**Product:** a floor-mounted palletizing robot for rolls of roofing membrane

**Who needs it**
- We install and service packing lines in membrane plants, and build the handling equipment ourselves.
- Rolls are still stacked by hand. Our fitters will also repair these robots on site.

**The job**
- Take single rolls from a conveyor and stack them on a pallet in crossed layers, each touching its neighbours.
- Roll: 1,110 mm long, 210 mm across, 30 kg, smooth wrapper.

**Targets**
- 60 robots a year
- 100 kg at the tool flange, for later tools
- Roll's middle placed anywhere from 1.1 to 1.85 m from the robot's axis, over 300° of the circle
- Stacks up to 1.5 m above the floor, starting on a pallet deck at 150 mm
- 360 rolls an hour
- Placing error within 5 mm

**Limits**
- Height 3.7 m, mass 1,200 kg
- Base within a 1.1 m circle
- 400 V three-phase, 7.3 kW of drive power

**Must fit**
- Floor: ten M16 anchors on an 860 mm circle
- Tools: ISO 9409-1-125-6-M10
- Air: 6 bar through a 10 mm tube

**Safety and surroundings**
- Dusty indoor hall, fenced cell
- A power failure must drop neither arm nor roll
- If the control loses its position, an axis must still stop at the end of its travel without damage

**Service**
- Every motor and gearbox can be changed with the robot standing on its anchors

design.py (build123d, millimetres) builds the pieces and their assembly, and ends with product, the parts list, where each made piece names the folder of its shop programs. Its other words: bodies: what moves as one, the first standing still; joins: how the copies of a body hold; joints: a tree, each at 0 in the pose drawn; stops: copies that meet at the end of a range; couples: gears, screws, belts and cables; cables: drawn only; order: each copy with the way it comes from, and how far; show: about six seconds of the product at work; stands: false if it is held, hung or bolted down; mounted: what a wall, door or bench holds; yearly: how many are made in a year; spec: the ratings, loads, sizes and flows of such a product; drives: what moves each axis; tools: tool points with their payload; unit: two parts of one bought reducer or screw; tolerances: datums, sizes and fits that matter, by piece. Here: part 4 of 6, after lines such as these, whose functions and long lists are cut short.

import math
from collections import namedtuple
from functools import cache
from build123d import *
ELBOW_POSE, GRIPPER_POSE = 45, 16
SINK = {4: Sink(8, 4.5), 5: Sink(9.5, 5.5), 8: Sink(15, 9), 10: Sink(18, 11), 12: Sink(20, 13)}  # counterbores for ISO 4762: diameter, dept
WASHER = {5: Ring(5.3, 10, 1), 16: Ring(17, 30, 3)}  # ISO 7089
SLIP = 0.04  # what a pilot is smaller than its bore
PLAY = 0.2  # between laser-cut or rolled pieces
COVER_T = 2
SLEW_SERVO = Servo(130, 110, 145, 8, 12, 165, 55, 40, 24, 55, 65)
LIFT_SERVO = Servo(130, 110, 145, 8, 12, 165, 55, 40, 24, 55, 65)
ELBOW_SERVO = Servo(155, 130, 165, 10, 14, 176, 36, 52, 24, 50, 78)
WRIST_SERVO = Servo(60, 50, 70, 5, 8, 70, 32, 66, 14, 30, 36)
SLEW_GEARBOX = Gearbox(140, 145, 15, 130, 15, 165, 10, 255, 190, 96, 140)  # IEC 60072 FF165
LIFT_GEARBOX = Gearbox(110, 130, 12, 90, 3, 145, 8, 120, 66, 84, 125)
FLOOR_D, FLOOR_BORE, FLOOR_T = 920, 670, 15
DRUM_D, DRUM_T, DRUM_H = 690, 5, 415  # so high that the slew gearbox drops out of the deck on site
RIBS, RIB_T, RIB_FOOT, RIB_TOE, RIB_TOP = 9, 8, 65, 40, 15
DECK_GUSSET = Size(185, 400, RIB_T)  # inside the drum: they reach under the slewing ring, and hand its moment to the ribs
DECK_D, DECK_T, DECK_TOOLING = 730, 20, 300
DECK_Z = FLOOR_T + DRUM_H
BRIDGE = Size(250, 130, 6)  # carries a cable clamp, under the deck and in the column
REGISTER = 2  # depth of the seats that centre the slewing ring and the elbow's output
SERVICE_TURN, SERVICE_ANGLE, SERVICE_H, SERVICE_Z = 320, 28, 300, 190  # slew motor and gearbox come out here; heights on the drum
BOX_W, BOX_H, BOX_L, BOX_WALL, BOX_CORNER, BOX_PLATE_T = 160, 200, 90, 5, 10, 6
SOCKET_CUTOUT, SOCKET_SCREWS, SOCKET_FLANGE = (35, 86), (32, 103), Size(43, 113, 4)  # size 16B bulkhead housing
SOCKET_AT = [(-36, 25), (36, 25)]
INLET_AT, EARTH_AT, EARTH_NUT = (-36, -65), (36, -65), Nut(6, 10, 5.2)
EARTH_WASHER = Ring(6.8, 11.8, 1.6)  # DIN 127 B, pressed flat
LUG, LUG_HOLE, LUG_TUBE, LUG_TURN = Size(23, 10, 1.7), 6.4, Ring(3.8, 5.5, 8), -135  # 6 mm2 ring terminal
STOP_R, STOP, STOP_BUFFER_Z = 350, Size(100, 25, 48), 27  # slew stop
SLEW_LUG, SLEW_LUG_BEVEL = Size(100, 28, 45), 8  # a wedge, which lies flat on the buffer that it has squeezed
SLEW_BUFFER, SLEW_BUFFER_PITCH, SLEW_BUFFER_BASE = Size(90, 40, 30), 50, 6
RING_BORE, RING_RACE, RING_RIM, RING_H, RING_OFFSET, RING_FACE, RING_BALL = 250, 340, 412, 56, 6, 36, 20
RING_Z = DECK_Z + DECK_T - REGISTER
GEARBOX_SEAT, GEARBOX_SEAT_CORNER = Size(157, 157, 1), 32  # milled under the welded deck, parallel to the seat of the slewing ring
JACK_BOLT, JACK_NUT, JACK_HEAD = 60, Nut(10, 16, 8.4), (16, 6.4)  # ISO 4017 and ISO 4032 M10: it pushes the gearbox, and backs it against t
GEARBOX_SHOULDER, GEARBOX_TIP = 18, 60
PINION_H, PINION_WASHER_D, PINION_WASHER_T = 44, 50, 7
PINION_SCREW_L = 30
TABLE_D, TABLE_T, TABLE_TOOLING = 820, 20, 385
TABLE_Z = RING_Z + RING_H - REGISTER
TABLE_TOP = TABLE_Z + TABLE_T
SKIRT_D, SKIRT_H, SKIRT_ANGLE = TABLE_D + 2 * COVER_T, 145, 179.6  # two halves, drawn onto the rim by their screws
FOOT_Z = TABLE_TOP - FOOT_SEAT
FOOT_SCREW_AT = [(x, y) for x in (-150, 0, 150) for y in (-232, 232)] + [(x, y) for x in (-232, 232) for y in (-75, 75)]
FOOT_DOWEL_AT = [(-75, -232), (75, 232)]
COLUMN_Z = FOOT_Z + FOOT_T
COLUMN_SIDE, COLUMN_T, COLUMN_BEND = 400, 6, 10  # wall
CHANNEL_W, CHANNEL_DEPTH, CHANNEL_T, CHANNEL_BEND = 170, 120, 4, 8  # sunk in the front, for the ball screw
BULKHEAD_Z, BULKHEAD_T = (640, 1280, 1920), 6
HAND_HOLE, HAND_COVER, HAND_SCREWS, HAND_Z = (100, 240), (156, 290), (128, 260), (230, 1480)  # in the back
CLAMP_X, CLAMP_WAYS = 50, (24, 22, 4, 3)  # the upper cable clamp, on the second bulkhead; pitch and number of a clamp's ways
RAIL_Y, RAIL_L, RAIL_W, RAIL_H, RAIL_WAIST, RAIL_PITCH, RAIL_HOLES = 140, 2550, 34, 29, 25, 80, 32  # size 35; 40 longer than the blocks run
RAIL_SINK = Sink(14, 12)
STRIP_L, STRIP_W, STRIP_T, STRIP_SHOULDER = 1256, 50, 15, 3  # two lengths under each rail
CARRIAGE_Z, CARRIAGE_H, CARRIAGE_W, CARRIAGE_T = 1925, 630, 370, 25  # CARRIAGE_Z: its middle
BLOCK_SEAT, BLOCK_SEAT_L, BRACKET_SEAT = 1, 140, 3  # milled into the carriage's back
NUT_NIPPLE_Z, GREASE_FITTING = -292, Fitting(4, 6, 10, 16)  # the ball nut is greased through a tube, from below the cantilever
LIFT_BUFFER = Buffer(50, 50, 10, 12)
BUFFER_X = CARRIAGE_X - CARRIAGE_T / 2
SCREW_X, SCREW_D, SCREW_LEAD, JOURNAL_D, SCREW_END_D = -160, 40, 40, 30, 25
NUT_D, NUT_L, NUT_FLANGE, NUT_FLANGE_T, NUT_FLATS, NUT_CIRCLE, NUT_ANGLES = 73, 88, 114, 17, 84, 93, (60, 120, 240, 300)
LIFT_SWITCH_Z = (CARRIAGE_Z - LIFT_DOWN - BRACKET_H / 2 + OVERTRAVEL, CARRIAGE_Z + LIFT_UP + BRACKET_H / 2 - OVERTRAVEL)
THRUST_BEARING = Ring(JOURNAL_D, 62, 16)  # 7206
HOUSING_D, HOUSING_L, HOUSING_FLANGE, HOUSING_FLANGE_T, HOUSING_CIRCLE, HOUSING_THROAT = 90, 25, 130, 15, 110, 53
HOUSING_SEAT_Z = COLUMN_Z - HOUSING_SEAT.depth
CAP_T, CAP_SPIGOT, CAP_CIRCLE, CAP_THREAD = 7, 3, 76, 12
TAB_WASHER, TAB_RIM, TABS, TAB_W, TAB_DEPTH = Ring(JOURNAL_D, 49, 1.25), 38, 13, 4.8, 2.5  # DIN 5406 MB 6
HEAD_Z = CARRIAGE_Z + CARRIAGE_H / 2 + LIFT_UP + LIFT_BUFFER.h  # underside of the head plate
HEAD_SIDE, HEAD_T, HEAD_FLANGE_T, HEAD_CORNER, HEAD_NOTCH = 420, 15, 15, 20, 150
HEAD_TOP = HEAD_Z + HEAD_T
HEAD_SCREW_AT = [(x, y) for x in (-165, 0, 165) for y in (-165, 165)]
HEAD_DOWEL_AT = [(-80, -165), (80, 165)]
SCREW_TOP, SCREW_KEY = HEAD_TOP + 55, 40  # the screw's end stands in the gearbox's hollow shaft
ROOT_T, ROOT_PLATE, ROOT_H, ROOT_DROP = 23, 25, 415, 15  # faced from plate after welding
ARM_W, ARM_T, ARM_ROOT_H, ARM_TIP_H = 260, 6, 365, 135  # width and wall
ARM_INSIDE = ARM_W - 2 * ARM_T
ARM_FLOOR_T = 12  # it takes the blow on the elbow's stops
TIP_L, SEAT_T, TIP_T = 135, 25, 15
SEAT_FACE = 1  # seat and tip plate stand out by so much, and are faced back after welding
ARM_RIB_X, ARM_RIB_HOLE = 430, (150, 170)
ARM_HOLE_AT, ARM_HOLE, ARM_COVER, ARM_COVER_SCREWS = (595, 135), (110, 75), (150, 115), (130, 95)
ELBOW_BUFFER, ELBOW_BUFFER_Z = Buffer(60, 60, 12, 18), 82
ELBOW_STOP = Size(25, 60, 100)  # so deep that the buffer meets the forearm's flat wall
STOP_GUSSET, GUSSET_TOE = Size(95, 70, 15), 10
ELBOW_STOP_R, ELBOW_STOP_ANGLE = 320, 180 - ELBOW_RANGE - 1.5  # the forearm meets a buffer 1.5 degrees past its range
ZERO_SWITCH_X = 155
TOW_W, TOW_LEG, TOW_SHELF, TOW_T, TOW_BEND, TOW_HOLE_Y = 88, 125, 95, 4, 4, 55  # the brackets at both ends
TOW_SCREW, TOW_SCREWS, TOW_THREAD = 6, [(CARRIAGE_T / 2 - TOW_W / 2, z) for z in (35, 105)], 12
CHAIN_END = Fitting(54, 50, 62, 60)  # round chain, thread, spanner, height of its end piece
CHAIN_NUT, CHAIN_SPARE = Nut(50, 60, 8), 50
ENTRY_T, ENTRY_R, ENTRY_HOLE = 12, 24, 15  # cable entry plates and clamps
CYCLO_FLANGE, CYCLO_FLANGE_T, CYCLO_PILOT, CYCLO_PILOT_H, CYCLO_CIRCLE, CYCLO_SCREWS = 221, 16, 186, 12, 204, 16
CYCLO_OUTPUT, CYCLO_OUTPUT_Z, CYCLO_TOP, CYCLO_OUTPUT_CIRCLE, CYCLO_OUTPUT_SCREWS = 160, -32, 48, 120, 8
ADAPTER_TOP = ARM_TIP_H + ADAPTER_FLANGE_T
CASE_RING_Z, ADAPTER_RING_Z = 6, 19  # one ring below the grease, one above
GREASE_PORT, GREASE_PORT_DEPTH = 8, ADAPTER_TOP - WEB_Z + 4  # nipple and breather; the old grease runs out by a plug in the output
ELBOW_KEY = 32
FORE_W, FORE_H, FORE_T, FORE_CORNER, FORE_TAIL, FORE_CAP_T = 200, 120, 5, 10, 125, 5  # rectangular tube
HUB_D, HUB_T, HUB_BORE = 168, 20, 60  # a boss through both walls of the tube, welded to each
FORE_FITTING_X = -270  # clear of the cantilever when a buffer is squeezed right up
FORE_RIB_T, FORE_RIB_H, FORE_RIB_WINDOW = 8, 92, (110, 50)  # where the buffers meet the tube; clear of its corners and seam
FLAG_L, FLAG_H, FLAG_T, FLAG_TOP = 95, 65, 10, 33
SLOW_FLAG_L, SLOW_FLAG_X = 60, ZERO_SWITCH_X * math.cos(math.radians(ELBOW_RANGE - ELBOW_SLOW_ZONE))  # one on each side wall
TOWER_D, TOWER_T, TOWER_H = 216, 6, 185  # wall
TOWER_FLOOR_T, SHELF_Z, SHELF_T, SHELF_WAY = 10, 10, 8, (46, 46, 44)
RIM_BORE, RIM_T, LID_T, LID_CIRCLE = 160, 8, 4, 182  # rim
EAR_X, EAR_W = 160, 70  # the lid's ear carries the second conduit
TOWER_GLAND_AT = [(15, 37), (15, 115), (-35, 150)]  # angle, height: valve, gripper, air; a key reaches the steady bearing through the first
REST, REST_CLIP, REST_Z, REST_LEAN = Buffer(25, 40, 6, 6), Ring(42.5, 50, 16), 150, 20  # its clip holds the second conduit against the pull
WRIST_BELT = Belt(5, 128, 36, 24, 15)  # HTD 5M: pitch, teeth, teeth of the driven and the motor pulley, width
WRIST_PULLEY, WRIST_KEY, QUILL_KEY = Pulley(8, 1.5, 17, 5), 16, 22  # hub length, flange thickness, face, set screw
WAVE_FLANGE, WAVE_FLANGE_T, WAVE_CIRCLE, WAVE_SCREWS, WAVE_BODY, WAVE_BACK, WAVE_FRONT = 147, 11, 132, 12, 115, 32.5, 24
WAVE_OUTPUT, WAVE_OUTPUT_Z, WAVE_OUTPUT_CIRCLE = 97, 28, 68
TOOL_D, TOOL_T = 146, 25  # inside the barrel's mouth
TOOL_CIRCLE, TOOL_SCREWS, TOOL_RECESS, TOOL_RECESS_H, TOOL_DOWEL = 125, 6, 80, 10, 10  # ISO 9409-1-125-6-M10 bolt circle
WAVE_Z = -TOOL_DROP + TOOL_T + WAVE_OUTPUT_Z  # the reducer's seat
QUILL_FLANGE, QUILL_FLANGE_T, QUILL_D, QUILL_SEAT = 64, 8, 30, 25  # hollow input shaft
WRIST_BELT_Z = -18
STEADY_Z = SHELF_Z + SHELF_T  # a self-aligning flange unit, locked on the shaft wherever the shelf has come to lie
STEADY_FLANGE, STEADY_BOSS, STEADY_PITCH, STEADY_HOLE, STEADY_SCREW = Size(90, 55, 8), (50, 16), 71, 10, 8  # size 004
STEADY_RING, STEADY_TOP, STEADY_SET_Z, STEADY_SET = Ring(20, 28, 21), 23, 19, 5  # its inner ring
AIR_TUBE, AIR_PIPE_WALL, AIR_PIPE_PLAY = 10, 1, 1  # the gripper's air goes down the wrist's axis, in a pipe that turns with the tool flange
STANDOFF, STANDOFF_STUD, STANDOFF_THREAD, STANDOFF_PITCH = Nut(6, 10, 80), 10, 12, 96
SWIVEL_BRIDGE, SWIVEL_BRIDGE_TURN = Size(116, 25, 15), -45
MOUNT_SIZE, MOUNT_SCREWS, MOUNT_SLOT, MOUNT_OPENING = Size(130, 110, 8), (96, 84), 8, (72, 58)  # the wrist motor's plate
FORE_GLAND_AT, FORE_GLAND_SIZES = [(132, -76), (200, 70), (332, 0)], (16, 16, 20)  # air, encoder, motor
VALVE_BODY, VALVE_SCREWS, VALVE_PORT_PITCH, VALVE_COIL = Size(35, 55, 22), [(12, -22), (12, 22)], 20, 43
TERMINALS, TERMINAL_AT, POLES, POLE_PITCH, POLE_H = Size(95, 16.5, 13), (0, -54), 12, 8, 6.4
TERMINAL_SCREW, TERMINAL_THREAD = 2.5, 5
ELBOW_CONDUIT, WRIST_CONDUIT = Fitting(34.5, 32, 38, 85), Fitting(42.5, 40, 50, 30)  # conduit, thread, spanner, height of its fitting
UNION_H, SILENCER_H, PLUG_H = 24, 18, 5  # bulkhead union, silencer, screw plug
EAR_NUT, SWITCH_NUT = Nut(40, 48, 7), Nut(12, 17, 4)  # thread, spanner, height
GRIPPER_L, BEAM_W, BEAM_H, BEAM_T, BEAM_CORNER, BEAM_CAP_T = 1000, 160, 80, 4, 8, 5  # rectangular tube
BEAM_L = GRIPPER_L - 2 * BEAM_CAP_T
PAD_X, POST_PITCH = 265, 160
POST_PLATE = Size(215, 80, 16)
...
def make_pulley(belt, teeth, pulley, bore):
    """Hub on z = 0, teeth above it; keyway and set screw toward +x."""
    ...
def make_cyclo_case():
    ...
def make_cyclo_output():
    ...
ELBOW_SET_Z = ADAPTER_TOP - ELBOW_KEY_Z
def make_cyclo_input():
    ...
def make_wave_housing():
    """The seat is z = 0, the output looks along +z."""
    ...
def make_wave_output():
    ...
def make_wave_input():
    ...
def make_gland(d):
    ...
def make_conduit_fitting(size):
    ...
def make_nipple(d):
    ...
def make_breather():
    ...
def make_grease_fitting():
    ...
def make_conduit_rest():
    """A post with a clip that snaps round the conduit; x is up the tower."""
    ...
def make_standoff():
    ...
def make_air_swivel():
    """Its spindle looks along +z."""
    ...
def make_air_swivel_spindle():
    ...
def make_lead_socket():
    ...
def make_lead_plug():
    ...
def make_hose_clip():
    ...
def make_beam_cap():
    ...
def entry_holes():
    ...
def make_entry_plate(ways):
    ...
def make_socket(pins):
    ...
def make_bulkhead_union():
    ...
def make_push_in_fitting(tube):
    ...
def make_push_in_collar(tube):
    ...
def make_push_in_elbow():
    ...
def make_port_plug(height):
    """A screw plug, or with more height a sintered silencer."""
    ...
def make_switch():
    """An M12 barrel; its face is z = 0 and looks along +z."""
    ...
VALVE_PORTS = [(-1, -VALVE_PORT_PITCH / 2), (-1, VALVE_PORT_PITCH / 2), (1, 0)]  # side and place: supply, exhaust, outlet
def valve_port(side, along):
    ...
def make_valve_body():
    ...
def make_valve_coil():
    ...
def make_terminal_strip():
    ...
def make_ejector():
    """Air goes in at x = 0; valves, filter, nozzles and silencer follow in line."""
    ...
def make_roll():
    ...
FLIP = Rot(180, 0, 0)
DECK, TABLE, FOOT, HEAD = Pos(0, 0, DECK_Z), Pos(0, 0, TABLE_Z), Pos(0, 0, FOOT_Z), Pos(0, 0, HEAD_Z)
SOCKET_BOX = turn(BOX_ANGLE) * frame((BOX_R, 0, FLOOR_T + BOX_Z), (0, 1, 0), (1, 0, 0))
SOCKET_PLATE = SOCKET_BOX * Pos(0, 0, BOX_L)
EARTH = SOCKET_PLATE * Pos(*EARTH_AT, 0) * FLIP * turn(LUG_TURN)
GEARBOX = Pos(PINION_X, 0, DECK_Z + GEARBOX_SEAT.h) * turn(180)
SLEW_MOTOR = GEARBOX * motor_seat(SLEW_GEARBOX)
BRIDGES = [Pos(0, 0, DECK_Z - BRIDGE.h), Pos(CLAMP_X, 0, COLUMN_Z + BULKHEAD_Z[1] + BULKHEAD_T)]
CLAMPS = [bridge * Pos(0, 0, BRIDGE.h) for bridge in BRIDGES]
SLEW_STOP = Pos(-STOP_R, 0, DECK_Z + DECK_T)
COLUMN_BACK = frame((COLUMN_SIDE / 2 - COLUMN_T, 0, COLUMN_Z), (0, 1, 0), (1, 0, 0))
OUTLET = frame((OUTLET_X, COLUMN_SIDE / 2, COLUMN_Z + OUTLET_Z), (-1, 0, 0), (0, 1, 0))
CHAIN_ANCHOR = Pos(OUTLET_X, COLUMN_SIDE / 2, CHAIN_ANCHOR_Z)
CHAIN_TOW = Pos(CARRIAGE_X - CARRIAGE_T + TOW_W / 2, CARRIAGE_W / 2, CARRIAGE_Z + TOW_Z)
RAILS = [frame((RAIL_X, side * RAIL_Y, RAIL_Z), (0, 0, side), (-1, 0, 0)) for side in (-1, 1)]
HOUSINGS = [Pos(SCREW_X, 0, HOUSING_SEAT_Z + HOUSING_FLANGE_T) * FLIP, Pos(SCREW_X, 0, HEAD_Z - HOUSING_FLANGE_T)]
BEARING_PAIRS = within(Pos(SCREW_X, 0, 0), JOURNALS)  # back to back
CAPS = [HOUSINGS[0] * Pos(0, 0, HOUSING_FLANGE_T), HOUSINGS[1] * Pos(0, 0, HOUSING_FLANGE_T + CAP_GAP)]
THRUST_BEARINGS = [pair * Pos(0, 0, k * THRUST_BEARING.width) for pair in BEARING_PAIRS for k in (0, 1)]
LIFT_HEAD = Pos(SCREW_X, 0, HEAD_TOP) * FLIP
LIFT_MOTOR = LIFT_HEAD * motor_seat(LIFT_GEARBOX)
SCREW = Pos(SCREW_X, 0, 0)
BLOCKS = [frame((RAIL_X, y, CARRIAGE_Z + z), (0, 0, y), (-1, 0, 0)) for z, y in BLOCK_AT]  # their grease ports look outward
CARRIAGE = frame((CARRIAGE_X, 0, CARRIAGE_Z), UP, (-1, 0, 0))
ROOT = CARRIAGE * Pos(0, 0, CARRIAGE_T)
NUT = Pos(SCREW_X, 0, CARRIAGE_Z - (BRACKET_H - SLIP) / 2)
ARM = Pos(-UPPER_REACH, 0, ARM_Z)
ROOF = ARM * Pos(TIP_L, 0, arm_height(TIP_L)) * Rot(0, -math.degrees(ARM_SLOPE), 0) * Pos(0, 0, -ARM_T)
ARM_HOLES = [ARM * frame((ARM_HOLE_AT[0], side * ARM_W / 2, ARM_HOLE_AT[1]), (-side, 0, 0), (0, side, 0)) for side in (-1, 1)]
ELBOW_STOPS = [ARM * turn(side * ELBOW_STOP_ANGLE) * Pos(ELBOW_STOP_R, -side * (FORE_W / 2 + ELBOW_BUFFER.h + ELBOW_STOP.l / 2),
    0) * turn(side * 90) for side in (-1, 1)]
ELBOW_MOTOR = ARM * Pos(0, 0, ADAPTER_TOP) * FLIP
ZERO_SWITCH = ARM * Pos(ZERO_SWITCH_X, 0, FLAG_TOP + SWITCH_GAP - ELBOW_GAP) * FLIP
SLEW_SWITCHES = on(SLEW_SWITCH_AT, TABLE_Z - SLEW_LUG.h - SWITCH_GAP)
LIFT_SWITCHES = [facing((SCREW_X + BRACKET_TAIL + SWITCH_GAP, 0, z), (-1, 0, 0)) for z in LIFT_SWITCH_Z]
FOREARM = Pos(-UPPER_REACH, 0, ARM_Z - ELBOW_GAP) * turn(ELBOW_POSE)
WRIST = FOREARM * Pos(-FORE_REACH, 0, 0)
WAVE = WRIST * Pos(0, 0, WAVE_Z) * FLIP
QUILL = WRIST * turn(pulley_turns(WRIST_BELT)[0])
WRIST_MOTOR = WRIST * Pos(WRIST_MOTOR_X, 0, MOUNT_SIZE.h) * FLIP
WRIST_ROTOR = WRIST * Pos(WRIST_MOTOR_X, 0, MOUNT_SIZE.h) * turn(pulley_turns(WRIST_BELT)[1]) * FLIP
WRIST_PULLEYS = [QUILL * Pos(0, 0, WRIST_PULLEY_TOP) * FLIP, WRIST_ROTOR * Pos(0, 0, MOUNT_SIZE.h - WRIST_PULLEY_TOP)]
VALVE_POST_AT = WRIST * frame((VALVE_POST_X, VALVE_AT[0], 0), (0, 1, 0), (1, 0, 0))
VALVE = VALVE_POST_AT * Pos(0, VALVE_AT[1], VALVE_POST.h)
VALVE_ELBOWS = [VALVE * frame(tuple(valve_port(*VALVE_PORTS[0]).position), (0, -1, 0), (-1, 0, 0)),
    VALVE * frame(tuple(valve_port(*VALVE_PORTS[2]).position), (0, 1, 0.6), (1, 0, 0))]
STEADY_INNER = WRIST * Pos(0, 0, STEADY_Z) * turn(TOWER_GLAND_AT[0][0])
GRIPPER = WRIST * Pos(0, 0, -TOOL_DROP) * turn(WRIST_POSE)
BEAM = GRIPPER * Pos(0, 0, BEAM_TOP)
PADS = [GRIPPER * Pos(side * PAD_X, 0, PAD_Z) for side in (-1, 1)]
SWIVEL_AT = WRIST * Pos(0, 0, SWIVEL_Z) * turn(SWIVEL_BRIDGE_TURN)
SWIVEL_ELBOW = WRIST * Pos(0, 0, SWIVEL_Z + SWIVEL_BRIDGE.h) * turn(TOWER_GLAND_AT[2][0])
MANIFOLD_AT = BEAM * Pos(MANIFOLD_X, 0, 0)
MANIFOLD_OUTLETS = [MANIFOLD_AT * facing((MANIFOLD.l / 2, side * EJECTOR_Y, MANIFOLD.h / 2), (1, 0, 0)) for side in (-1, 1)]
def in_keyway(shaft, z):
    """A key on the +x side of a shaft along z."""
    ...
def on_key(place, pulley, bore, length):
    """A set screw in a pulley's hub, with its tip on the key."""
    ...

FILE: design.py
PLACES = {
    "base": {
        "Floor ring": [Pos()],
        "Base drum": [Pos(0, 0, FLOOR_T)],
        "Base rib": [turn(a) * frame((DRUM_D / 2, RIB_T / 2, FLOOR_T), (1, 0, 0), (0, -1, 0)) for a in RIB_ANGLES],
        "Deck gusset": [turn(a) * frame((DRUM_D / 2 - DRUM_T - PLAY, DECK_GUSSET.h / 2, DECK_Z), (-1, 0, 0), (0, -1, 0)) for a in DECK_GUSSET_ANGLES],
        "Base deck": [DECK],
        "Slew stop": [SLEW_STOP],
        "Slew buffer": within(SLEW_STOP, STOP_FACES),
        "Slew buffer screw": [place for face in STOP_FACES for place in within(SLEW_STOP * face, on(STOP_SCREW_AT, SLEW_BUFFER_BASE))],
        "Slew switch": SLEW_SWITCHES,
        "Slew switch nut": on(SLEW_SWITCH_AT, DECK_Z, DOWN),
        "Base bridge": BRIDGES[:1],
        "Base clamp": CLAMPS[:1],
        "Base clamp screw": within(CLAMPS[0], on(grid(*ARM_COVER_SCREWS), 4)),
        "Socket box": [SOCKET_BOX],
        "Socket plate": [SOCKET_PLATE],
        "Power socket": [SOCKET_PLATE * Pos(*SOCKET_AT[0], BOX_PLATE_T)],
        "Signal socket": [SOCKET_PLATE * Pos(*SOCKET_AT[1], BOX_PLATE_T)],
        "Socket screw": within(SOCKET_PLATE, on(SOCKET_SCREW_AT, BOX_PLATE_T + SOCKET_FLANGE.h)),
        "Air inlet": [SOCKET_PLATE * Pos(*INLET_AT, BOX_PLATE_T)],
        "Earth screw": [SOCKET_PLATE * Pos(*EARTH_AT, BOX_PLATE_T)],
        "Earth lug": [EARTH],
        "Earth washer": [EARTH * Pos(0, 0, LUG.h)],
        "Earth nut": [EARTH * Pos(0, 0, LUG.h + EARTH_WASHER.width)],
        "Service cover": [Pos(0, 0, FLOOR_T + SERVICE_Z) * turn(SERVICE_TURN)],
        "Service screw": [radial(DRUM_D / 2 + COVER_T, SERVICE_TURN + a, FLOOR_T + SERVICE_Z + z) for a, z in SERVICE_SCREW_AT],
        "Slewing ring inner": [Pos(0, 0, RING_Z)],
        "Inner ring screw": on(INNER_SCREW_AT, RING_Z + RING_H - RING_OFFSET - SINK[10].depth),
        "Ring nipple": within(Pos(0, 0, RING_Z), RING_PORTS),
        "Slew gearbox": [GEARBOX],
        "Gearbox screw": on(GEARBOX_SCREW_AT, DECK_Z + GEARBOX_SEAT.h - SLEW_GEARBOX.flange_t, DOWN),
        "Mesh bolt": [GEARBOX * radial((SLEW_GEARBOX.pilot - SLIP) / 2 + JACK_BOLT, 180, DECK_T / 2 - GEARBOX_SEAT.h)],
        "Mesh nut": [DECK * JACK_PLACE],
        "Slew motor": [SLEW_MOTOR],
        "Slew brake": [SLEW_MOTOR],
        "Slew encoder": [SLEW_MOTOR],
        "Slew motor screw": within(GEARBOX, motor_screws(SLEW_GEARBOX, SLEW_SERVO, -SLEW_SERVO.flange)),
    },
    "slew rotor": {"Slew motor shaft": [SLEW_MOTOR], "Gearbox input": [SLEW_MOTOR]},
    "pinion": {
        "Gearbox output": [GEARBOX],
        "Slew pinion": [GEARBOX * Pos(0, 0, GEARBOX_SHOULDER)],
        "Pinion washer": [GEARBOX * Pos(0, 0, GEARBOX_SHOULDER + PINION_H)],
        "Pinion screw": [GEARBOX * Pos(0, 0, GEARBOX_SHOULDER + PINION_H + PINION_WASHER_T)],
    },
    "column": {
        "Slewing ring outer": [Pos(0, 0, RING_Z)],
        "Turntable": [TABLE],
        "Slew lug": [Pos(STOP_R, 0, TABLE_Z - SLEW_LUG.h)],
        "Outer ring screw": on(OUTER_SCREW_AT, RING_Z + RING_OFFSET + SINK[10].depth, DOWN),
        "Skirt": [Pos(0, 0, TABLE_TOP - SKIRT_H) * turn(middle) for middle in SKIRT_HALVES],
        "Skirt screw": [radial(SKIRT_D / 2, a, TABLE_TOP - TABLE_T / 2) for a in SKIRT_ANGLES],
        "Foot flange": [FOOT],
        "Foot dowel": on(FOOT_DOWEL_AT, FOOT_Z - 16),
        "Foot washer": on(FOOT_SCREW_AT, COLUMN_Z),
        "Foot screw": on(FOOT_SCREW_AT, COLUMN_Z + WASHER[16].width),
        "Near side": [Pos(0, -COLUMN_SIDE / 2, COLUMN_Z) * turn(90)],
        "Far side": [Pos(0, COLUMN_SIDE / 2, COLUMN_Z) * turn(-90)],
        "Column back": [COLUMN_BACK],
        "Screw channel": [Pos(CHANNEL_X, 0, COLUMN_Z) * turn(180)],
        "Bulkhead": [Pos(0, 0, COLUMN_Z + z) for z in BULKHEAD_Z],
        "Column bridge": BRIDGES[1:],
        "Column clamp": CLAMPS[1:],
        "Column clamp screw": within(CLAMPS[1], on(grid(*ARM_COVER_SCREWS), 4)),
        "Head flange": [Pos(0, 0, HEAD_Z - HEAD_FLANGE_T)],
        "Rail strip": [rail * Pos(end * RAIL_PITCH * RAIL_HOLES / 4, 0, -STRIP_T) for rail in RAILS for end in (-1, 1)],
        "Rail": RAILS,
        "Rail screw": [rail * Pos(x, 0, RAIL_H - RAIL_SINK.depth) for rail in RAILS for x in RAIL_SCREW_X],
        "Column cover": [COLUMN_BACK * Pos(0, z, COLUMN_T) for z in HAND_Z],
        "Column cover screw": within(COLUMN_BACK, on(HAND_SCREW_AT, COLUMN_T + COVER_T)),
        "Column gland": within(COLUMN_BACK, on(BACK_GLAND_AT[:1], COLUMN_T)),
        "Lift gland": within(COLUMN_BACK, on(BACK_GLAND_AT[1:], COLUMN_T)),
        "Column entry plate": [OUTLET],
        "Column entry screw": within(OUTLET, on(grid(*ARM_COVER_SCREWS), 4)),
        "Chain anchor": [CHAIN_ANCHOR],
        "Anchor screw": [CHAIN_ANCHOR * facing((x, TOW_T, z), (0, 1, 0)) for x, z in TOW_SCREWS],
        "Fixed chain end": [CHAIN_ANCHOR * Pos(0, TOW_HOLE_Y, 0) * FLIP],
        "Fixed end nut": [CHAIN_ANCHOR * Pos(0, TOW_HOLE_Y, TOW_T)],
        "Lift buffer": [Pos(BUFFER_X, 0, COLUMN_Z), Pos(BUFFER_X, 0, HEAD_Z) * FLIP],
        "Lift switch": LIFT_SWITCHES,
        "Lift switch nut": [facing((CHANNEL_X - CHANNEL_T, 0, z), (-1, 0, 0)) for z in LIFT_SWITCH_Z],
        "Head plate": [HEAD],
        "Head dowel": on(HEAD_DOWEL_AT, HEAD_Z - 14),
        "Head screw": on(HEAD_SCREW_AT, HEAD_TOP),
        "Floating housing": HOUSINGS[:1],
        "Bearing housing": HOUSINGS[1:],
        "Thrust bearing outer": THRUST_BEARINGS,
        "Bearing cap": CAPS,
        "Cap screw": [place for cap in CAPS for place in within(cap, on(CAP_SCREW_AT, CAP_T))],
        "Housing screw": on(HOUSING_SCREW_AT, HOUSING_SEAT_Z + HOUSING_FLANGE_T) + on(HOUSING_SCREW_AT, HEAD_Z - HOUSING_FLANGE_T, DOWN),
        "Lift gearbox": [LIFT_HEAD],
        "Lift gearbox screw": on(LIFT_GEARBOX_SCREW_AT, HEAD_TOP + LIFT_GEARBOX.flange_t),
        "Lift motor": [LIFT_MOTOR],
        "Lift brake": [LIFT_MOTOR],
        "Lift encoder": [LIFT_MOTOR],
        "Lift motor screw": within(LIFT_HEAD, motor_screws(LIFT_GEARBOX, LIFT_SERVO, -LIFT_SERVO.flange)),
    },
    "screw": {
        "Ball screw": [SCREW],
        "Thrust bearing inner": THRUST_BEARINGS,
        "Tab washer": [pair * Pos(0, 0, PAIR_W) for pair in BEARING_PAIRS],
        "Lock nut": [pair * Pos(0, 0, PAIR_W + TAB_WASHER.width) for pair in BEARING_PAIRS],
        "Screw key": [SCREW * in_keyway(SCREW_END_D, SCREW_KEY_Z)],
        "Lift gearbox output": [LIFT_HEAD],
    },
    "lift rotor": {"Lift motor shaft": [LIFT_MOTOR], "Lift gearbox input": [LIFT_MOTOR]},
    "arm": {
        "Guide block": BLOCKS,
        "Block nipple": [block * BLOCK_NIPPLE for block in BLOCKS],
        "Carriage": [CARRIAGE],
        "Block screw": within(CARRIAGE, on(BLOCK_SCREW_AT, CARRIAGE_T - SINK[8].depth)),
        "Ball nut": [NUT],
        "Nut bracket": [Pos(SCREW_X, 0, CARRIAGE_Z)],
        "Nut screw": within(NUT, on(NUT_SCREW_AT, -NUT_FLANGE_T, DOWN)),
        "Grease fitting": [NUT * NUT_PORT, CARRIAGE * facing((NUT_NIPPLE_Z, 0, BLOCK_SEAT), DOWN)],
        "Nut nipple": [CARRIAGE * Pos(NUT_NIPPLE_Z, 0, CARRIAGE_T)],
        "Bracket screw": within(CARRIAGE, on(BRACKET_SCREW_AT, CARRIAGE_T - SINK[12].depth)),
        "Tow bracket": [CHAIN_TOW],
        "Tow screw": [CHAIN_TOW * facing((x, TOW_T, z), (0, 1, 0)) for x, z in TOW_SCREWS],
        "Moving chain end": [CHAIN_TOW * Pos(0, TOW_HOLE_Y, 0) * FLIP],
        "Moving end nut": [CHAIN_TOW * Pos(0, TOW_HOLE_Y, TOW_T)],
        "Root flange": [ROOT],
        "Root dowel": within(ROOT, on(ROOT_DOWEL_AT, -20)),
        "Root washer": within(ROOT, on(ROOT_SCREW_AT, ROOT_T)),
        "Root screw": within(ROOT, on(ROOT_SCREW_AT, ROOT_T + WASHER[16].width)),
        "Arm side": [ARM * frame((0, y, 0), (1, 0, 0), (0, -1, 0)) for y in (-ARM_INSIDE / 2, ARM_W / 2)],
        "Arm floor": [ARM * Pos(TIP_L, 0, 0)],
        "Arm roof": [ROOF],
        "Arm rib": [ARM * frame((ARM_RIB_X + ARM_T, 0, ARM_FLOOR_T), UP, (-1, 0, 0))],
        "Tip wall": [ARM * frame((TIP_L, 0, SEAT_T - SEAT_FACE), UP, (-1, 0, 0))],
        "Elbow seat": [ARM * Pos(0, 0, -SEAT_FACE)],
        "Tip plate": [ARM * Pos(0, 0, ARM_TIP_H + SEAT_FACE - TIP_T)],
        "Arm nose": [ARM * turn(180)],
        "Elbow stop": ELBOW_STOPS,
        "Stop gusset": [stop * frame((-ELBOW_STOP.l / 2, STOP_GUSSET.h / 2, 0), (-1, 0, 0), (0, -1, 0)) for stop in ELBOW_STOPS],
        "Elbow buffer": [stop * STOP_FACE for stop in ELBOW_STOPS],
        "Arm cover": ARM_HOLES[:1],
        "Arm cover screw": within(ARM_HOLES[0], on(grid(*ARM_COVER_SCREWS), COVER_T)),
        "Arm entry plate": ARM_HOLES[1:],
        "Arm entry screw": within(ARM_HOLES[1], on(grid(*ARM_COVER_SCREWS), 4)),
        "Roof fitting": [ROOF * Pos(*ROOF_FITTING_AT, ARM_T)],
        "Roof gland": within(ROOF, on(ROOF_GLAND_AT, ARM_T)),
        "Zero switch": [ZERO_SWITCH],
        "Zero switch nut": [ARM * Pos(ZERO_SWITCH_X, 0, 0) * FLIP],
        "Elbow reducer": [ARM],
        "Reducer screw": within(ARM, on(CYCLO_SCREW_AT, -CYCLO_FLANGE_T, DOWN)),
        "Motor adapter": [ARM],
        "Reducer O-ring": [ARM * Pos(0, 0, CASE_RING_Z)],
        "Adapter O-ring": [ARM * Pos(0, 0, ADAPTER_RING_Z)],
        "Input seal": [ARM * Pos(0, 0, SEAL_Z)],
        "Adapter screw": within(ARM, on(ADAPTER_SCREW_AT, ADAPTER_TOP)),
        "Elbow nipple": within(ARM, on(GREASE_PORT_AT[:1], ADAPTER_TOP)),
        "Elbow breather": within(ARM, on(GREASE_PORT_AT[1:], ADAPTER_TOP)),
        "Elbow motor": [ELBOW_MOTOR],
        "Elbow brake": [ELBOW_MOTOR],
        "Elbow encoder": [ELBOW_MOTOR],
        "Elbow motor screw": within(ARM, on(ELBOW_MOTOR_SCREW_AT, ADAPTER_TOP + ELBOW_SERVO.flange)),
    },
    "elbow rotor": {
        "Elbow motor shaft": [ELBOW_MOTOR],
        "Elbow key": [ELBOW_MOTOR * in_keyway(ELBOW_SERVO.shaft, ELBOW_KEY_Z)],
        "Elbow input gear": [ARM],
        "Elbow set screw": [ARM * radial(ELBOW_SERVO.shaft / 2 + 3 + 6, 0, ELBOW_SET_Z)],
    },
    "forearm": {
        "Elbow output": [ARM * turn(ELBOW_POSE)],
        "Drain plug": [ARM * turn(ELBOW_POSE) * Pos(0, 0, CYCLO_OUTPUT_Z) * FLIP],
        "Forearm tube": [FOREARM],
        "Forearm rib": [FOREARM * frame((-ELBOW_STOP_R - FORE_RIB_T / 2, 0, -FORE_H / 2), (0, 1, 0), (1, 0, 0))],
        "Forearm hub": [FOREARM],
        "Hub dowel": within(FOREARM, on(HUB_DOWEL_AT, HUB_T - REGISTER - 12)),
        "Hub screw": within(FOREARM, on(HUB_SCREW_AT, 0, DOWN)),
        "Forearm cap": [FOREARM * frame((FORE_TAIL, 0, -FORE_H / 2), (0, 1, 0), (1, 0, 0))],
        "Zero flag": [FOREARM * frame((FORE_TAIL + FORE_CAP_T, FLAG_T / 2, FLAG_TOP), (1, 0, 0), (0, -1, 0))],
        "Slow flag": [FOREARM * frame((SLOW_FLAG_X - side * FLAG_T / 2, side * FORE_W / 2, FLAG_TOP), (0, side, 0), (side, 0, 0)) for side in (-1, 1)],
        "Forearm cover": [FOREARM * Pos(x, 0, -FORE_H) * FLIP for x in FORE_HOLE_X],
        "Forearm cover screw": within(FOREARM, on(HUB_COVER_SCREW_AT + FORE_COVER_SCREW_AT, -FORE_H - COVER_T, DOWN)),
        "Forearm fitting": [FOREARM * Pos(FORE_FITTING_X, 0, 0)],
        "Forearm gland": within(FOREARM, on(FORE_GLANDS[:2], 0)),
        "Wrist gland": within(FOREARM, on(FORE_GLANDS[2:], 0)),
        "Wrist tower": [WRIST],
        "Tower floor": [WRIST * Pos(0, 0, -FORE_H)],
        "Tower shelf": [WRIST * Pos(0, 0, SHELF_Z)],
        "Tower rim": [WRIST * Pos(0, 0, TOWER_H - RIM_T)],
        "Tower lid": [WRIST * Pos(0, 0, TOWER_H)],
        "Lid screw": within(WRIST, on(LID_SCREW_AT, TOWER_H + LID_T)),
        "Tower gland": [WRIST * radial(TOWER_D / 2, a, z) for a, z in TOWER_GLAND_AT],
        "Ear fitting": [WRIST * Pos(EAR_X, 0, TOWER_H + LID_T)],
        "Ear nut": [WRIST * Pos(EAR_X, 0, TOWER_H) * FLIP],
        "Conduit rest": [WRIST * frame((-TOWER_D / 2, 0, REST_Z), UP, (-1, 0, 0))],
        "Wrist barrel": [WRIST],
        "Wrist reducer": [WAVE],
        "Wrist reducer screw": within(WAVE, on(WAVE_SCREW_AT, WAVE_FLANGE_T)),
        "Steady bearing": [WRIST * Pos(0, 0, STEADY_Z)],
        "Steady screw": within(WRIST, on(STEADY_SCREW_AT, STEADY_Z + STEADY_FLANGE.h)),
        "Bridge standoff": within(WRIST, on(STANDOFF_AT, STEADY_Z)),
        "Swivel bridge": [SWIVEL_AT],
        "Bridge screw": within(WRIST, on(STANDOFF_AT, SWIVEL_Z + SWIVEL_BRIDGE.h)),
        "Air swivel": [SWIVEL_AT * FLIP],
        "Swivel elbow": [SWIVEL_ELBOW],
        "Terminal strip": [WRIST * Pos(*TERMINAL_AT, SHELF_Z + SHELF_T)],
        "Terminal screw": within(WRIST, on(TERMINAL_SCREW_AT, SHELF_Z + SHELF_T + POLE_H)),
        "Wrist motor plate": [WRIST * Pos(WRIST_MOTOR_X, 0, 0)],
        "Mount washer": within(FOREARM, on(MOUNT_SCREW_AT, MOUNT_SIZE.h)),
        "Mount screw": within(FOREARM, on(MOUNT_SCREW_AT, MOUNT_SIZE.h + WASHER[5].width)),
        "Wrist motor": [WRIST_MOTOR],
        "Wrist brake": [WRIST_MOTOR],
        "Wrist encoder": [WRIST_MOTOR],
        "Wrist motor screw": within(WRIST_MOTOR, on(circle(WRIST_SERVO.bolts, 4, 45), -WRIST_SERVO.flange, DOWN)),
        "Wrist belt": [WRIST * Pos(0, 0, WRIST_BELT_Z)],
        "Valve post": [VALVE_POST_AT],
        "Air valve": [VALVE],
        "Valve coil": [VALVE],
        "Valve screw": within(VALVE, on(VALVE_SCREWS, VALVE_BODY.h)),
        "Valve elbow": VALVE_ELBOWS,
        "Valve silencer": [VALVE * valve_port(*VALVE_PORTS[1])],
    },
    "wrist input": {
        "Wave generator": [QUILL * Pos(0, 0, WAVE_Z) * FLIP],
        "Wrist shaft": [QUILL],
        "Wrist shaft screw": within(QUILL, on(WAVE_INPUT_SCREW_AT, QUILL_Z + QUILL_FLANGE_T)),
        "Wrist shaft key": [QUILL * in_keyway(QUILL_SEAT, QUILL_KEY_Z)],
        "Wrist shaft pulley": WRIST_PULLEYS[:1],
        "Wrist shaft set screw": [on_key(WRIST_PULLEYS[0], WRIST_PULLEY, QUILL_SEAT, 6)],
        "Steady bearing inner": [STEADY_INNER],
        "Steady set screw": [STEADY_INNER * radial((STEADY_RING.bore - SLIP) / 2 + STEADY_SET, 0, STEADY_SET_Z)],
    },
    "wrist rotor": {
        "Wrist motor shaft": [WRIST_ROTOR],
        "Wrist motor key": [WRIST_ROTOR * in_keyway(WRIST_SERVO.shaft, WRIST_MOTOR_KEY_Z)],
        "Wrist motor pulley": WRIST_PULLEYS[1:],
        "Wrist motor set screw": [on_key(WRIST_PULLEYS[1], WRIST_PULLEY, WRIST_SERVO.shaft, 6)],
    },

    "gripper": {
        "Wrist output": [GRIPPER * Pos(0, 0, TOOL_T + WAVE_OUTPUT_Z) * FLIP],
        "Tool flange": [GRIPPER],
        "Flange screw": within(GRIPPER, on(WAVE_OUTPUT_SCREW_AT, TOOL_RECESS_H + SINK[5].depth, DOWN)),
        "Centring ring": [GRIPPER],
        "Air O-ring": [GRIPPER * Pos(0, 0, side * (AIR_RING_Z + TOOL_RECESS_H) / 2) for side in (-1, 1)],
        "Flange fitting": [GRIPPER * Pos(0, 0, TOOL_T)],
        "Air pipe": [GRIPPER * Pos(0, 0, AIR_PIPE_Z)],
        "Air swivel spindle": [SWIVEL_AT * FLIP],
        "Feed fitting": [BEAM * FLIP],
        "Tool dowel": within(GRIPPER, on(TOOL_DOWEL_AT, -12)),
        "Gripper plate": [BEAM],
        "Gripper beam": [BEAM],
        "Tool screw": within(BEAM, on(TOOL_SCREW_AT, -BEAM_T, DOWN)),
        "Beam cap": [BEAM * frame((side * BEAM_L / 2, 0, -BEAM_H / 2), (0, 1, 0), (side, 0, 0)) for side in (-1, 1)],
        "Post plate": [BEAM * Pos(side * PAD_X, 0, -BEAM_H - POST_PLATE.h) for side in (-1, 1)],
        "Pad post": [pad * Pos(x, 0, PAD_SIZE.h - PAD_SEAT) for pad in PADS for x in POST_X],
        "Pad body": PADS,
        "Seal washer": [pad * Pos(x, 0, PAD_CHAMBER.h) * FLIP for pad in PADS for x in POST_X],
        "Post screw": [pad * Pos(x, 0, PAD_CHAMBER.h - SEAL_WASHER.width) * FLIP for pad in PADS for x in POST_X],
        "Pad seal": [pad * Pos(0, 0, CORD_DEPTH / 2) for pad in PADS],
        "Pad face": PADS,
        "Pad foam": [pad * frame((0, 0, SADDLE_Z), UP, (1, 0, 0)) for pad in PADS],
        "Face screw": [place for pad in PADS for place in within(pad, on(PAD_SCREW_AT, PAD_SIZE.h - SINK[4].depth))],
        "Pad fitting": [pad * Pos(0, 0, PAD_SIZE.h) for pad in PADS],
        "Air manifold": [MANIFOLD_AT],
        "Manifold screw": within(MANIFOLD_AT, on(MANIFOLD_SCREW_AT, MANIFOLD.h)),
        "Manifold inlet": [MANIFOLD_AT * Pos(MANIFOLD_BORE_X, 0, 0) * FLIP],
        "Manifold outlet": MANIFOLD_OUTLETS,
        "Manifold plug": [MANIFOLD_AT * facing((MANIFOLD_BORE_X, MANIFOLD.w / 2, MANIFOLD.h / 2), (0, 1, 0))],
        "Ejector": [BEAM * Pos(EJECTOR_X, side * EJECTOR_Y, 0) for side in (-1, 1)],
        "Ejector fitting": within(BEAM, on(BEAM_WAY_AT[1:], 0, DOWN)),
        "Ejector screw": within(BEAM, on(EJECTOR_SCREW_AT, EJECTOR.h - 7)),
        "Lead socket": [BEAM * Pos(*LEAD_AT, 0)],
        "Lead plug": [BEAM * Pos(*LEAD_AT, LEAD_SOCKET.h)],
        "Hose clip": within(BEAM, on(HOSE_CLIP_AT, BEAM_T - BEAM_H)),
        "Hose clip screw": within(BEAM, on(HOSE_CLIP_AT, -BEAM_H, DOWN)),
        "Lead gland": within(BEAM, on(LEAD_GLANDS, 0)),
        "Tube gland": within(BEAM, on(TUBE_EXITS, -BEAM_H, DOWN)),
        "Roll": [GRIPPER * facing((ROLL_X, 0, PAD_Z + SADDLE_Z), (1, 0, 0))],
    },
}
# Push-in fittings and their tubes
FITTINGS = {"Manifold outlet": 8} | dict.fromkeys(("Flange fitting", "Feed fitting", "Manifold inlet", "Ejector fitting", "Pad fitting"), AIR_TUBE)
PLACES["gripper"] |= {f"{name} collar": PLACES["gripper"][name] for name in FITTINGS}
AT = {name: places for body in PLACES.values() for name, places in body.items()}

# Socket screws by their use: thread and length. Class 10.9, and 12.9 at the reducers; the M16 stand on hardened washers, on bare steel.
# Every screw, stud and set screw on a part that moves or turns goes in with medium threadlocker.
CAP_SCREWS = {
    "Socket screw": (4, 10), "Earth screw": (6, 16), "Inner ring screw": (10, 55), "Gearbox screw": (10, 30), "Slew motor screw": (8, 25),
    "Slew buffer screw": (6, 16), "Outer ring screw": (10, 55), "Foot screw": (16, 35), "Rail screw": (8, 30), "Anchor screw": (TOW_SCREW, 10),
    "Head screw": (10, 30), "Housing screw": (10, 25), "Lift gearbox screw": (8, 25), "Lift motor screw": (8, 25),
    "Block screw": (8, 25), "Nut screw": (10, 35), "Bracket screw": (12, 30), "Tow screw": (TOW_SCREW, 12), "Root screw": (16, 50),
    "Reducer screw": (8, 35), "Adapter screw": (8, 30), "Elbow motor screw": (10, 30), "Hub screw": (12, 35), "Wrist reducer screw": (5, 20),
    "Steady screw": (STEADY_SCREW, 16), "Bridge screw": (STANDOFF.d, 25), "Terminal screw": (TERMINAL_SCREW, 10),
    "Mount screw": (5, 14), "Wrist motor screw": (5, 14), "Valve screw": (4, 30),
    "Wrist shaft screw": (4, 16), "Flange screw": (5, 20), "Tool screw": (10, 40), "Face screw": (4, 20), "Manifold screw": (4, 30),
    "Ejector screw": (4, 25),
}
BUTTON_SCREWS = {
    "Service screw": (5, 8), "Base clamp screw": (5, 10), "Skirt screw": (6, 12), "Column cover screw": (5, 8), "Column entry screw": (5, 10),
    "Column clamp screw": (5, 10), "Cap screw": (6, 16), "Arm cover screw": (5, 8), "Arm entry screw": (5, 10), "Forearm cover screw": (5, 8),
    "Lid screw": (6, 12), "Post screw": (8, 25), "Hose clip screw": (4, 10),
}
SET_SCREWS = {"Elbow set screw": (6, 6), "Wrist shaft set screw": (5, 6), "Wrist motor set screw": (5, 6), "Steady set screw": (STEADY_SET, STEADY_SET)}
DOWELS = {"Foot dowel": (12, 30), "Head dowel": (10, 28), "Root dowel": (12, 40), "Hub dowel": (10, 24), "Tool dowel": (10, 24)}


def copies(name, piece=None):
    """All copies of a piece in their places; screws and dowels come from their tables."""
    for table, make in ((CAP_SCREWS, make_cap_screw), (BUTTON_SCREWS, make_button_screw), (SET_SCREWS, make_set_screw), (DOWELS, make_dowel)):
        if name in table:
            piece = make(*table[name])
    return [place * piece for place in AT[name]]


if __name__ == "__main__":
    assembly = Compound(children=[
        *copies("Floor ring", make_floor_ring()),  # Floor ring
        *copies("Base drum", make_base_drum()),  # Base drum
        *copies("Base rib", make_base_rib()),  # Base rib
        *copies("Deck gusset", make_deck_gusset()),  # Deck gusset
        *copies("Base deck", make_base_deck()),  # Base deck
        *copies("Slew stop", make_slew_stop()),  # Slew stop
        *copies("Slew buffer", make_slew_buffer()),  # Slew buffer
        *copies("Slew buffer screw"),  # Slew buffer screw
        *copies("Slew switch", make_switch()),  # Slew switch
        *copies("Slew switch nut", make_nut(*SWITCH_NUT)),  # Slew switch nut
        *copies("Base bridge", make_cable_bridge()),  # Base bridge
        *copies("Base clamp", make_entry_plate(grid(*CLAMP_WAYS))),  # Base clamp
        *copies("Base clamp screw"),  # Base clamp screw
        *copies("Socket box", make_socket_box()),  # Socket box
        *copies("Socket plate", make_socket_plate()),  # Socket plate
        *copies("Power socket", make_socket(pins=True)),  # Power socket
        *copies("Signal socket", make_socket(pins=False)),  # Signal socket
        *copies("Socket screw"),  # Socket screw
        *copies("Air inlet", make_bulkhead_union()),  # Air inlet
        *copies("Earth screw"),  # Earth screw
        *copies("Earth lug", make_earth_lug()),  # Earth lug
        *copies("Earth washer", make_earth_washer()),  # Earth washer
        *copies("Earth nut", make_nut(*EARTH_NUT)),  # Earth nut
        *copies("Service cover", make_service_cover()),  # Service cover
        *copies("Service screw"),  # Service screw
        *copies("Slewing ring inner", make_slewing_ring_inner()),  # Slewing ring inner
        *copies("Inner ring screw"),  # Inner ring screw
        *copies("Ring nipple", make_nipple(GREASE_PORT)),  # Ring nipple
        *copies("Slew gearbox", make_gearbox_case(SLEW_GEARBOX, SLEW_SERVO, SLEW_OUTPUT)),  # Slew gearbox
        *copies("Gearbox screw"),  # Gearbox screw
        *copies("Mesh bolt", make_hex_bolt(JACK_NUT.d, JACK_BOLT, *JACK_HEAD)),  # Mesh bolt
        *copies("Mesh nut", make_nut(*JACK_NUT)),  # Mesh nut
        *copies("Slew motor", make_servo_case(SLEW_SERVO)),  # Slew motor
        *copies("Slew brake", make_servo_brake(SLEW_SERVO)),  # Slew brake
        *copies("Slew encoder", make_servo_encoder(SLEW_SERVO)),  # Slew encoder
        *copies("Slew motor screw"),  # Slew motor screw
        *copies("Slew motor shaft", make_servo_shaft(SLEW_SERVO)),  # Slew motor shaft
        *copies("Gearbox input", make_gearbox_input(SLEW_GEARBOX, SLEW_SERVO, SLEW_OUTPUT)),  # Gearbox input
        *copies("Gearbox output", make_gearbox_output()),  # Gearbox output
        *copies("Slew pinion", make_slew_pinion()),  # Slew pinion
        *copies("Pinion washer", make_pinion_washer()),  # Pinion washer
        *copies("Pinion screw", make_sunk_screw(PINION_SCREW_L)),  # Pinion screw
        *copies("Slewing ring outer", make_slewing_ring_outer()),  # Slewing ring outer
        *copies("Turntable", make_turntable()),  # Turntable
        *copies("Slew lug", make_slew_lug()),  # Slew lug
        *copies("Outer ring screw"),  # Outer ring screw
        *copies("Skirt", make_skirt()),  # Skirt
        *copies("Skirt screw"),  # Skirt screw
        *copies("Foot flange", make_foot_flange()),  # Foot flange
        *copies("Foot dowel"),  # Foot dowel
        *copies("Foot washer", make_washer(16)),  # Foot washer
        *copies("Foot screw"),  # Foot screw
        *copies("Near side", make_near_side()),  # Near side
        *copies("Far side", make_far_side()),  # Far side
        *copies("Column back", make_column_back()),  # Column back
        *copies("Screw channel", make_screw_channel()),  # Screw channel
        *copies("Bulkhead", make_bulkhead()),  # Bulkhead
        *copies("Column bridge", make_cable_bridge()),  # Column bridge
        *copies("Column clamp", make_entry_plate(grid(*CLAMP_WAYS))),  # Column clamp
        *copies("Column clamp screw"),  # Column clamp screw
        *copies("Head flange", make_head_flange()),  # Head flange
        *copies("Rail strip", make_rail_strip()),  # Rail strip
        *copies("Rail", make_rail()),  # Rail
        *copies("Rail screw"),  # Rail screw
        *copies("Column cover", make_column_cover()),  # Column cover
        *copies("Column cover screw"),  # Column cover screw
        *copies("Column gland", make_gland(BACK_GLAND_SIZES[0])),  # Column gland
        *copies("Lift gland", make_gland(BACK_GLAND_SIZES[1])),  # Lift gland
        *copies("Column entry plate", make_entry_plate(entry_holes())),  # Column entry plate
        *copies("Column entry screw"),  # Column entry screw
        *copies("Chain anchor", make_chain_bracket()),  # Chain anchor
        *copies("Anchor screw"),  # Anchor screw
        *copies("Fixed chain end", make_conduit_fitting(CHAIN_END)),  # Fixed chain end
        *copies("Fixed end nut", make_nut(*CHAIN_NUT)),  # Fixed end nut
        *copies("Lift buffer", make_buffer(*LIFT_BUFFER)),  # Lift buffer
        *copies("Lift switch", make_switch()),  # Lift switch
        *copies("Lift switch nut", make_nut(*SWITCH_NUT)),  # Lift switch nut
        *copies("Head plate", make_head_plate()),  # Head plate
        *copies("Head dowel"),  # Head dowel
        *copies("Head screw"),  # Head screw
        *copies("Floating housing", make_floating_housing()),  # Floating housing
        *copies("Bearing housing", make_bearing_housing()),  # Bearing housing
        *copies("Thrust bearing outer", make_bearing_ring(THRUST_BEARING, True)),  # Thrust bearing outer
        *copies("Bearing cap", make_bearing_cap()),  # Bearing cap
        *copies("Cap screw"),  # Cap screw
        *copies("Housing screw"),  # Housing screw
        *copies("Lift gearbox", make_gearbox_case(LIFT_GEARBOX, LIFT_SERVO, LIFT_OUTPUT)),  # Lift gearbox
        *copies("Lift gearbox screw"),  # Lift gearbox screw
        *copies("Lift motor", make_servo_case(LIFT_SERVO)),  # Lift motor
        *copies("Lift brake", make_servo_brake(LIFT_SERVO)),  # Lift brake
        *copies("Lift encoder", make_servo_encoder(LIFT_SERVO)),  # Lift encoder
        *copies("Lift motor screw"),  # Lift motor screw
        *copies("Ball screw", make_ball_screw()),  # Ball screw
        *copies("Thrust bearing inner", make_bearing_ring(THRUST_BEARING, False)),  # Thrust bearing inner
        *copies("Tab washer", make_tab_washer()),  # Tab washer
        *copies("Lock nut", make_lock_nut()),  # Lock nut
        *copies("Screw key", make_key(SCREW_END_D, SCREW_KEY)),  # Screw key
        *copies("Lift gearbox output", make_lift_gearbox_output()),  # Lift gearbox output
        *copies("Lift motor shaft", make_servo_shaft(LIFT_SERVO)),  # Lift motor shaft
        *copies("Lift gearbox input", make_gearbox_input(LIFT_GEARBOX, LIFT_SERVO, LIFT_OUTPUT)),  # Lift gearbox input
        *copies("Guide block", make_guide_block()),  # Guide block
        *copies("Block nipple", make_nipple(6)),  # Block nipple
        *copies("Carriage", make_carriage()),  # Carriage
        *copies("Block screw"),  # Block screw
        *copies("Ball nut", make_ball_nut()),  # Ball nut
        *copies("Nut bracket", make_nut_bracket()),  # Nut bracket
        *copies("Nut screw"),  # Nut screw
        *copies("Grease fitting", make_grease_fitting()),  # Grease fitting
        *copies("Nut nipple", make_nipple(6)),  # Nut nipple
        *copies("Bracket screw"),  # Bracket screw
        *copies("Tow bracket", make_chain_bracket()),  # Tow bracket
        *copies("Tow screw"),  # Tow screw
        *copies("Moving chain end", make_conduit_fitting(CHAIN_END)),  # Moving chain end
        *copies("Moving end nut", make_nut(*CHAIN_NUT)),  # Moving end nut
        *copies("Root flange", make_root_flange()),  # Root flange
        *copies("Root dowel"),  # Root dowel
        *copies("Root washer", make_washer(16)),  # Root washer
        *copies("Root screw"),  # Root screw
        *copies("Arm side", make_arm_side()),  # Arm side
        *copies("Arm floor", make_arm_floor()),  # Arm floor
        *copies("Arm roof", make_arm_roof()),  # Arm roof
        *copies("Arm rib", make_arm_rib()),  # Arm rib
        *copies("Tip wall", make_tip_wall()),  # Tip wall
        *copies("Elbow seat", make_elbow_seat()),  # Elbow seat
        *copies("Tip plate", make_tip_plate()),  # Tip plate
        *copies("Arm nose", make_arm_nose()),  # Arm nose
        *copies("Elbow stop", make_elbow_stop()),  # Elbow stop
        *copies("Stop gusset", make_stop_gusset()),  # Stop gusset
        *copies("Elbow buffer", make_buffer(*ELBOW_BUFFER)),  # Elbow buffer
        *copies("Arm cover", make_arm_cover()),  # Arm cover
        *copies("Arm cover screw"),  # Arm cover screw
        *copies("Arm entry plate", make_entry_plate(entry_holes())),  # Arm entry plate
        *copies("Arm entry screw"),  # Arm entry screw
        *copies("Roof fitting", make_conduit_fitting(ELBOW_CONDUIT)),  # Roof fitting
        *copies("Roof gland", make_gland(20)),  # Roof gland
        *copies("Zero switch", make_switch()),  # Zero switch
        *copies("Zero switch nut", make_nut(*SWITCH_NUT)),  # Zero switch nut
        *copies("Elbow reducer", make_cyclo_case()),  # Elbow reducer
        *copies("Reducer screw"),  # Reducer screw
        *copies("Motor adapter", make_motor_adapter()),  # Motor adapter
        *copies("Reducer O-ring", make_o_ring()),  # Reducer O-ring
        *copies("Adapter O-ring", make_o_ring()),  # Adapter O-ring
        *copies("Input seal", make_lip_seal()),  # Input seal
        *copies("Adapter screw"),  # Adapter screw
        *copies("Elbow nipple", make_nipple(GREASE_PORT)),  # Elbow nipple
        *copies("Elbow breather", make_breather()),  # Elbow breather
        *copies("Elbow motor", make_servo_case(ELBOW_SERVO)),  # Elbow motor
        *copies("Elbow brake", make_servo_brake(ELBOW_SERVO)),  # Elbow brake
        *copies("Elbow encoder", make_servo_encoder(ELBOW_SERVO)),  # Elbow encoder
        *copies("Elbow motor screw"),  # Elbow motor screw
        *copies("Elbow motor shaft", make_servo_shaft(ELBOW_SERVO, ELBOW_KEY, ELBOW_KEY_Z)),  # Elbow motor shaft
        *copies("Elbow key", make_key(ELBOW_SERVO.shaft, ELBOW_KEY)),  # Elbow key
        *copies("Elbow input gear", make_cyclo_input()),  # Elbow input gear
        *copies("Elbow set screw"),  # Elbow set screw
        *copies("Elbow output", make_cyclo_output()),  # Elbow output
        *copies("Drain plug", make_port_plug(PLUG_H)),  # Drain plug
        *copies("Forearm tube", make_forearm_tube()),  # Forearm tube
        *copies("Forearm rib", make_forearm_rib()),  # Forearm rib
        *copies("Forearm hub", make_forearm_hub()),  # Forearm hub
        *copies("Hub dowel"),  # Hub dowel
        *copies("Hub screw"),  # Hub screw
        *copies("Forearm cap", make_forearm_cap()),  # Forearm cap
        *copies("Zero flag", make_zero_flag()),  # Zero flag
        *copies("Slow flag", make_slow_flag()),  # Slow flag
        *copies("Forearm cover", make_forearm_cover()),  # Forearm cover
        *copies("Forearm cover screw"),  # Forearm cover screw
        *copies("Forearm fitting", make_conduit_fitting(ELBOW_CONDUIT)),  # Forearm fitting
        *copies("Forearm gland", make_gland(FORE_GLAND_SIZES[0])),  # Forearm gland
        *copies("Wrist gland", make_gland(FORE_GLAND_SIZES[2])),  # Wrist gland
        *copies("Wrist tower", make_wrist_tower()),  # Wrist tower
        *copies("Tower floor", make_tower_floor()),  # Tower floor
        *copies("Tower shelf", make_tower_shelf()),  # Tower shelf
        *copies("Tower rim", make_tower_rim()),  # Tower rim
        *copies("Tower lid", make_tower_lid()),  # Tower lid
        *copies("Lid screw"),  # Lid screw
        *copies("Tower gland", make_gland(16)),  # Tower gland
        *copies("Ear fitting", make_conduit_fitting(WRIST_CONDUIT)),  # Ear fitting
        *copies("Ear nut", make_nut(*EAR_NUT)),  # Ear nut
        *copies("Conduit rest", make_conduit_rest()),  # Conduit rest
        *copies("Wrist barrel", make_wrist_barrel()),  # Wrist barrel
        *copies("Wrist reducer", make_wave_housing()),  # Wrist reducer
        *copies("Wrist reducer screw"),  # Wrist reducer screw
        *copies("Steady bearing", make_steady_bearing()),  # Steady bearing
        *copies("Steady screw"),  # Steady screw
        *copies("Bridge standoff", make_standoff()),  # Bridge standoff
        *copies("Swivel bridge", make_swivel_bridge()),  # Swivel bridge
        *copies("Bridge screw"),  # Bridge screw
        *copies("Air swivel", make_air_swivel()),  # Air swivel
        *copies("Swivel elbow", make_push_in_elbow()),  # Swivel elbow
        *copies("Terminal strip", make_terminal_strip()),  # Terminal strip
        *copies("Terminal screw"),  # Terminal screw
        *copies("Wrist motor plate", make_wrist_motor_plate()),  # Wrist motor plate
        *copies("Mount washer", make_washer(5)),  # Mount washer
        *copies("Mount screw"),  # Mount screw
        *copies("Wrist motor", make_servo_case(WRIST_SERVO)),  # Wrist motor
        *copies("Wrist brake", make_servo_brake(WRIST_SERVO)),  # Wrist brake
        *copies("Wrist encoder", make_servo_encoder(WRIST_SERVO)),  # Wrist encoder
        *copies("Wrist motor screw"),  # Wrist motor screw
        *copies("Wrist belt", make_belt(WRIST_BELT)),  # Wrist belt
        *copies("Valve post", make_valve_post()),  # Valve post
        *copies("Air valve", make_valve_body()),  # Air valve
        *copies("Valve coil", make_valve_coil()),  # Valve coil
        *copies("Valve screw"),  # Valve screw
        *copies("Valve elbow", make_push_in_elbow()),  # Valve elbow
        *copies("Valve silencer", make_port_plug(SILENCER_H)),  # Valve silencer
        *copies("Wave generator", make_wave_input()),  # Wave generator
        *copies("Wrist shaft", make_wrist_shaft()),  # Wrist shaft
        *copies("Wrist shaft screw"),  # Wrist shaft screw
        *copies("Wrist shaft key", make_key(QUILL_SEAT, QUILL_KEY)),  # Wrist shaft key
        *copies("Wrist shaft pulley", make_pulley(WRIST_BELT, WRIST_BELT.driven, WRIST_PULLEY, QUILL_SEAT)),  # Wrist shaft pulley
        *copies("Wrist shaft set screw"),  # Wrist shaft set screw
        *copies("Steady bearing inner", make_steady_bearing_inner()),  # Steady bearing inner
        *copies("Steady set screw"),  # Steady set screw
        *copies("Wrist motor shaft", make_servo_shaft(WRIST_SERVO, WRIST_KEY, WRIST_MOTOR_KEY_Z)),  # Wrist motor shaft
        *copies("Wrist motor key", make_key(WRIST_SERVO.shaft, WRIST_KEY)),  # Wrist motor key
        *copies("Wrist motor pulley", make_pulley(WRIST_BELT, WRIST_BELT.driver, WRIST_PULLEY, WRIST_SERVO.shaft)),  # Wrist motor pulley
        *copies("Wrist motor set screw"),  # Wrist motor set screw
        *copies("Wrist output", make_wave_output()),  # Wrist output
        *copies("Tool flange", make_tool_flange()),  # Tool flange
        *copies("Flange screw"),  # Flange screw
        *copies("Centring ring", make_centring_ring()),  # Centring ring
        *copies("Air O-ring", make_o_ring(AIR_RING)),  # Air O-ring
        *copies("Flange fitting", make_push_in_fitting(AIR_TUBE)),  # Flange fitting
        *copies("Air pipe", make_air_pipe()),  # Air pipe
        *copies("Air swivel spindle", make_air_swivel_spindle()),  # Air swivel spindle
        *copies("Feed fitting", make_push_in_fitting(AIR_TUBE)),  # Feed fitting
        *copies("Tool dowel"),  # Tool dowel
        *copies("Gripper plate", make_gripper_plate()),  # Gripper plate
        *copies("Gripper beam", make_gripper_beam()),  # Gripper beam
        *copies("Tool screw"),  # Tool screw
        *copies("Beam cap", make_beam_cap()),  # Beam cap
        *copies("Post plate", make_post_plate()),  # Post plate
        *copies("Pad post", make_pad_post()),  # Pad post
        *copies("Pad body", make_pad_body()),  # Pad body
        *copies("Seal washer", make_seal_washer()),  # Seal washer
        *copies("Post screw"),  # Post screw
        *copies("Pad seal", make_pad_seal()),  # Pad seal
        *copies("Pad face", make_pad_face()),  # Pad face
        *copies("Pad foam", make_pad_foam()),  # Pad foam
        *copies("Face screw"),  # Face screw
        *copies("Pad fitting", make_push_in_fitting(AIR_TUBE)),  # Pad fitting
        *copies("Air manifold", make_air_manifold()),  # Air manifold
        *copies("Manifold screw"),  # Manifold screw
        *copies("Manifold inlet", make_push_in_fitting(AIR_TUBE)),  # Manifold inlet
        *copies("Manifold outlet", make_push_in_fitting(8)),  # Manifold outlet
        *copies("Manifold plug", make_port_plug(PLUG_H)),  # Manifold plug
        *copies("Ejector", make_ejector()),  # Ejector
        *copies("Ejector fitting", make_push_in_fitting(AIR_TUBE)),  # Ejector fitting
        *copies("Ejector screw"),  # Ejector screw
        *copies("Lead socket", make_lead_socket()),  # Lead socket
        *copies("Lead plug", make_lead_plug()),  # Lead plug
        *copies("Hose clip", make_hose_clip()),  # Hose clip
        *copies("Hose clip screw"),  # Hose clip screw
        *copies("Lead gland", make_gland(12)),  # Lead gland
        *copies("Tube gland", make_gland(16)),  # Tube gland
        *copies("Roll", make_roll()),  # Roll
        *copies("Pad fitting collar", make_push_in_collar(AIR_TUBE)),  # Pad fitting collar
        *copies("Manifold inlet collar", make_push_in_collar(AIR_TUBE)),  # Manifold inlet collar
        *copies("Manifold outlet collar", make_push_in_collar(8)),  # Manifold outlet collar
        *copies("Ejector fitting collar", make_push_in_collar(AIR_TUBE)),  # Ejector fitting collar
        *copies("Flange fitting collar", make_push_in_collar(AIR_TUBE)),  # Flange fitting collar
        *copies("Feed fitting collar", make_push_in_collar(AIR_TUBE)),  # Feed fitting collar
    ])


# ================================================================ cables and hoses
def spot(body, parent, point, way):
    """A point of a cable's way, given in the coordinates of a part."""
    at = (parent * Pos(*point)).position
    return [body, [round(v, 2) for v in at], [round(v, 4) for v in ((parent * Pos(*point) * Pos(*way)).position - at).normalized()]]


def beside(body, parent, point, way, across, out):
    """The same, moved aside in a bundle that runs in the part's xz plane."""
    dx, _, dz = Vector(way[0], 0, way[2]).normalized()
    return spot(body, parent, (point[0] + out * dz, point[1] + across, point[2] - out * dx), way)


def backward(way):
    return [[body, at, [-v for v in heading]] for body, at, heading in way[::-1]]


def cable(d, finish, way):
    return {"d": d, "finish": finish, "through": way}


def from_socket(socket, k, higher=0):
    """From pin group k on the back of a socket, out of the box."""
    x, y = SOCKET_AT[socket][0] + (-8, 8)[k % 2], SOCKET_AT[socket][1] + 16 * (k // 2 - 2) + higher
    return [spot("base", SOCKET_PLATE, (x, y, BOX_PLATE_T), DOWN), spot("base", SOCKET_PLATE, (x, y, -BOX_L - 20), DOWN)]


def up_the_column(k):
    """Line k of eleven, clamped under the slewing ring and again on the second bulkhead; the 1.4 m between the clamps take the twist."""
    x, y = grid(*CLAMP_WAYS)[k]
    way = (CLAMPS[0] * Pos(x, y, 0)).position
    over_the_motor = spot("base", Pos(), (way.X, 110 + way.Y / 3, DECK_Z - 90 + way.Y / 2), (0, -1, 0.6))
    return [over_the_motor, *[spot(body, clamp, (x, y, z), UP) for body, clamp in zip(("base", "column"), CLAMPS) for z in (-BRIDGE.h - 10, ENTRY_T + 10)]]
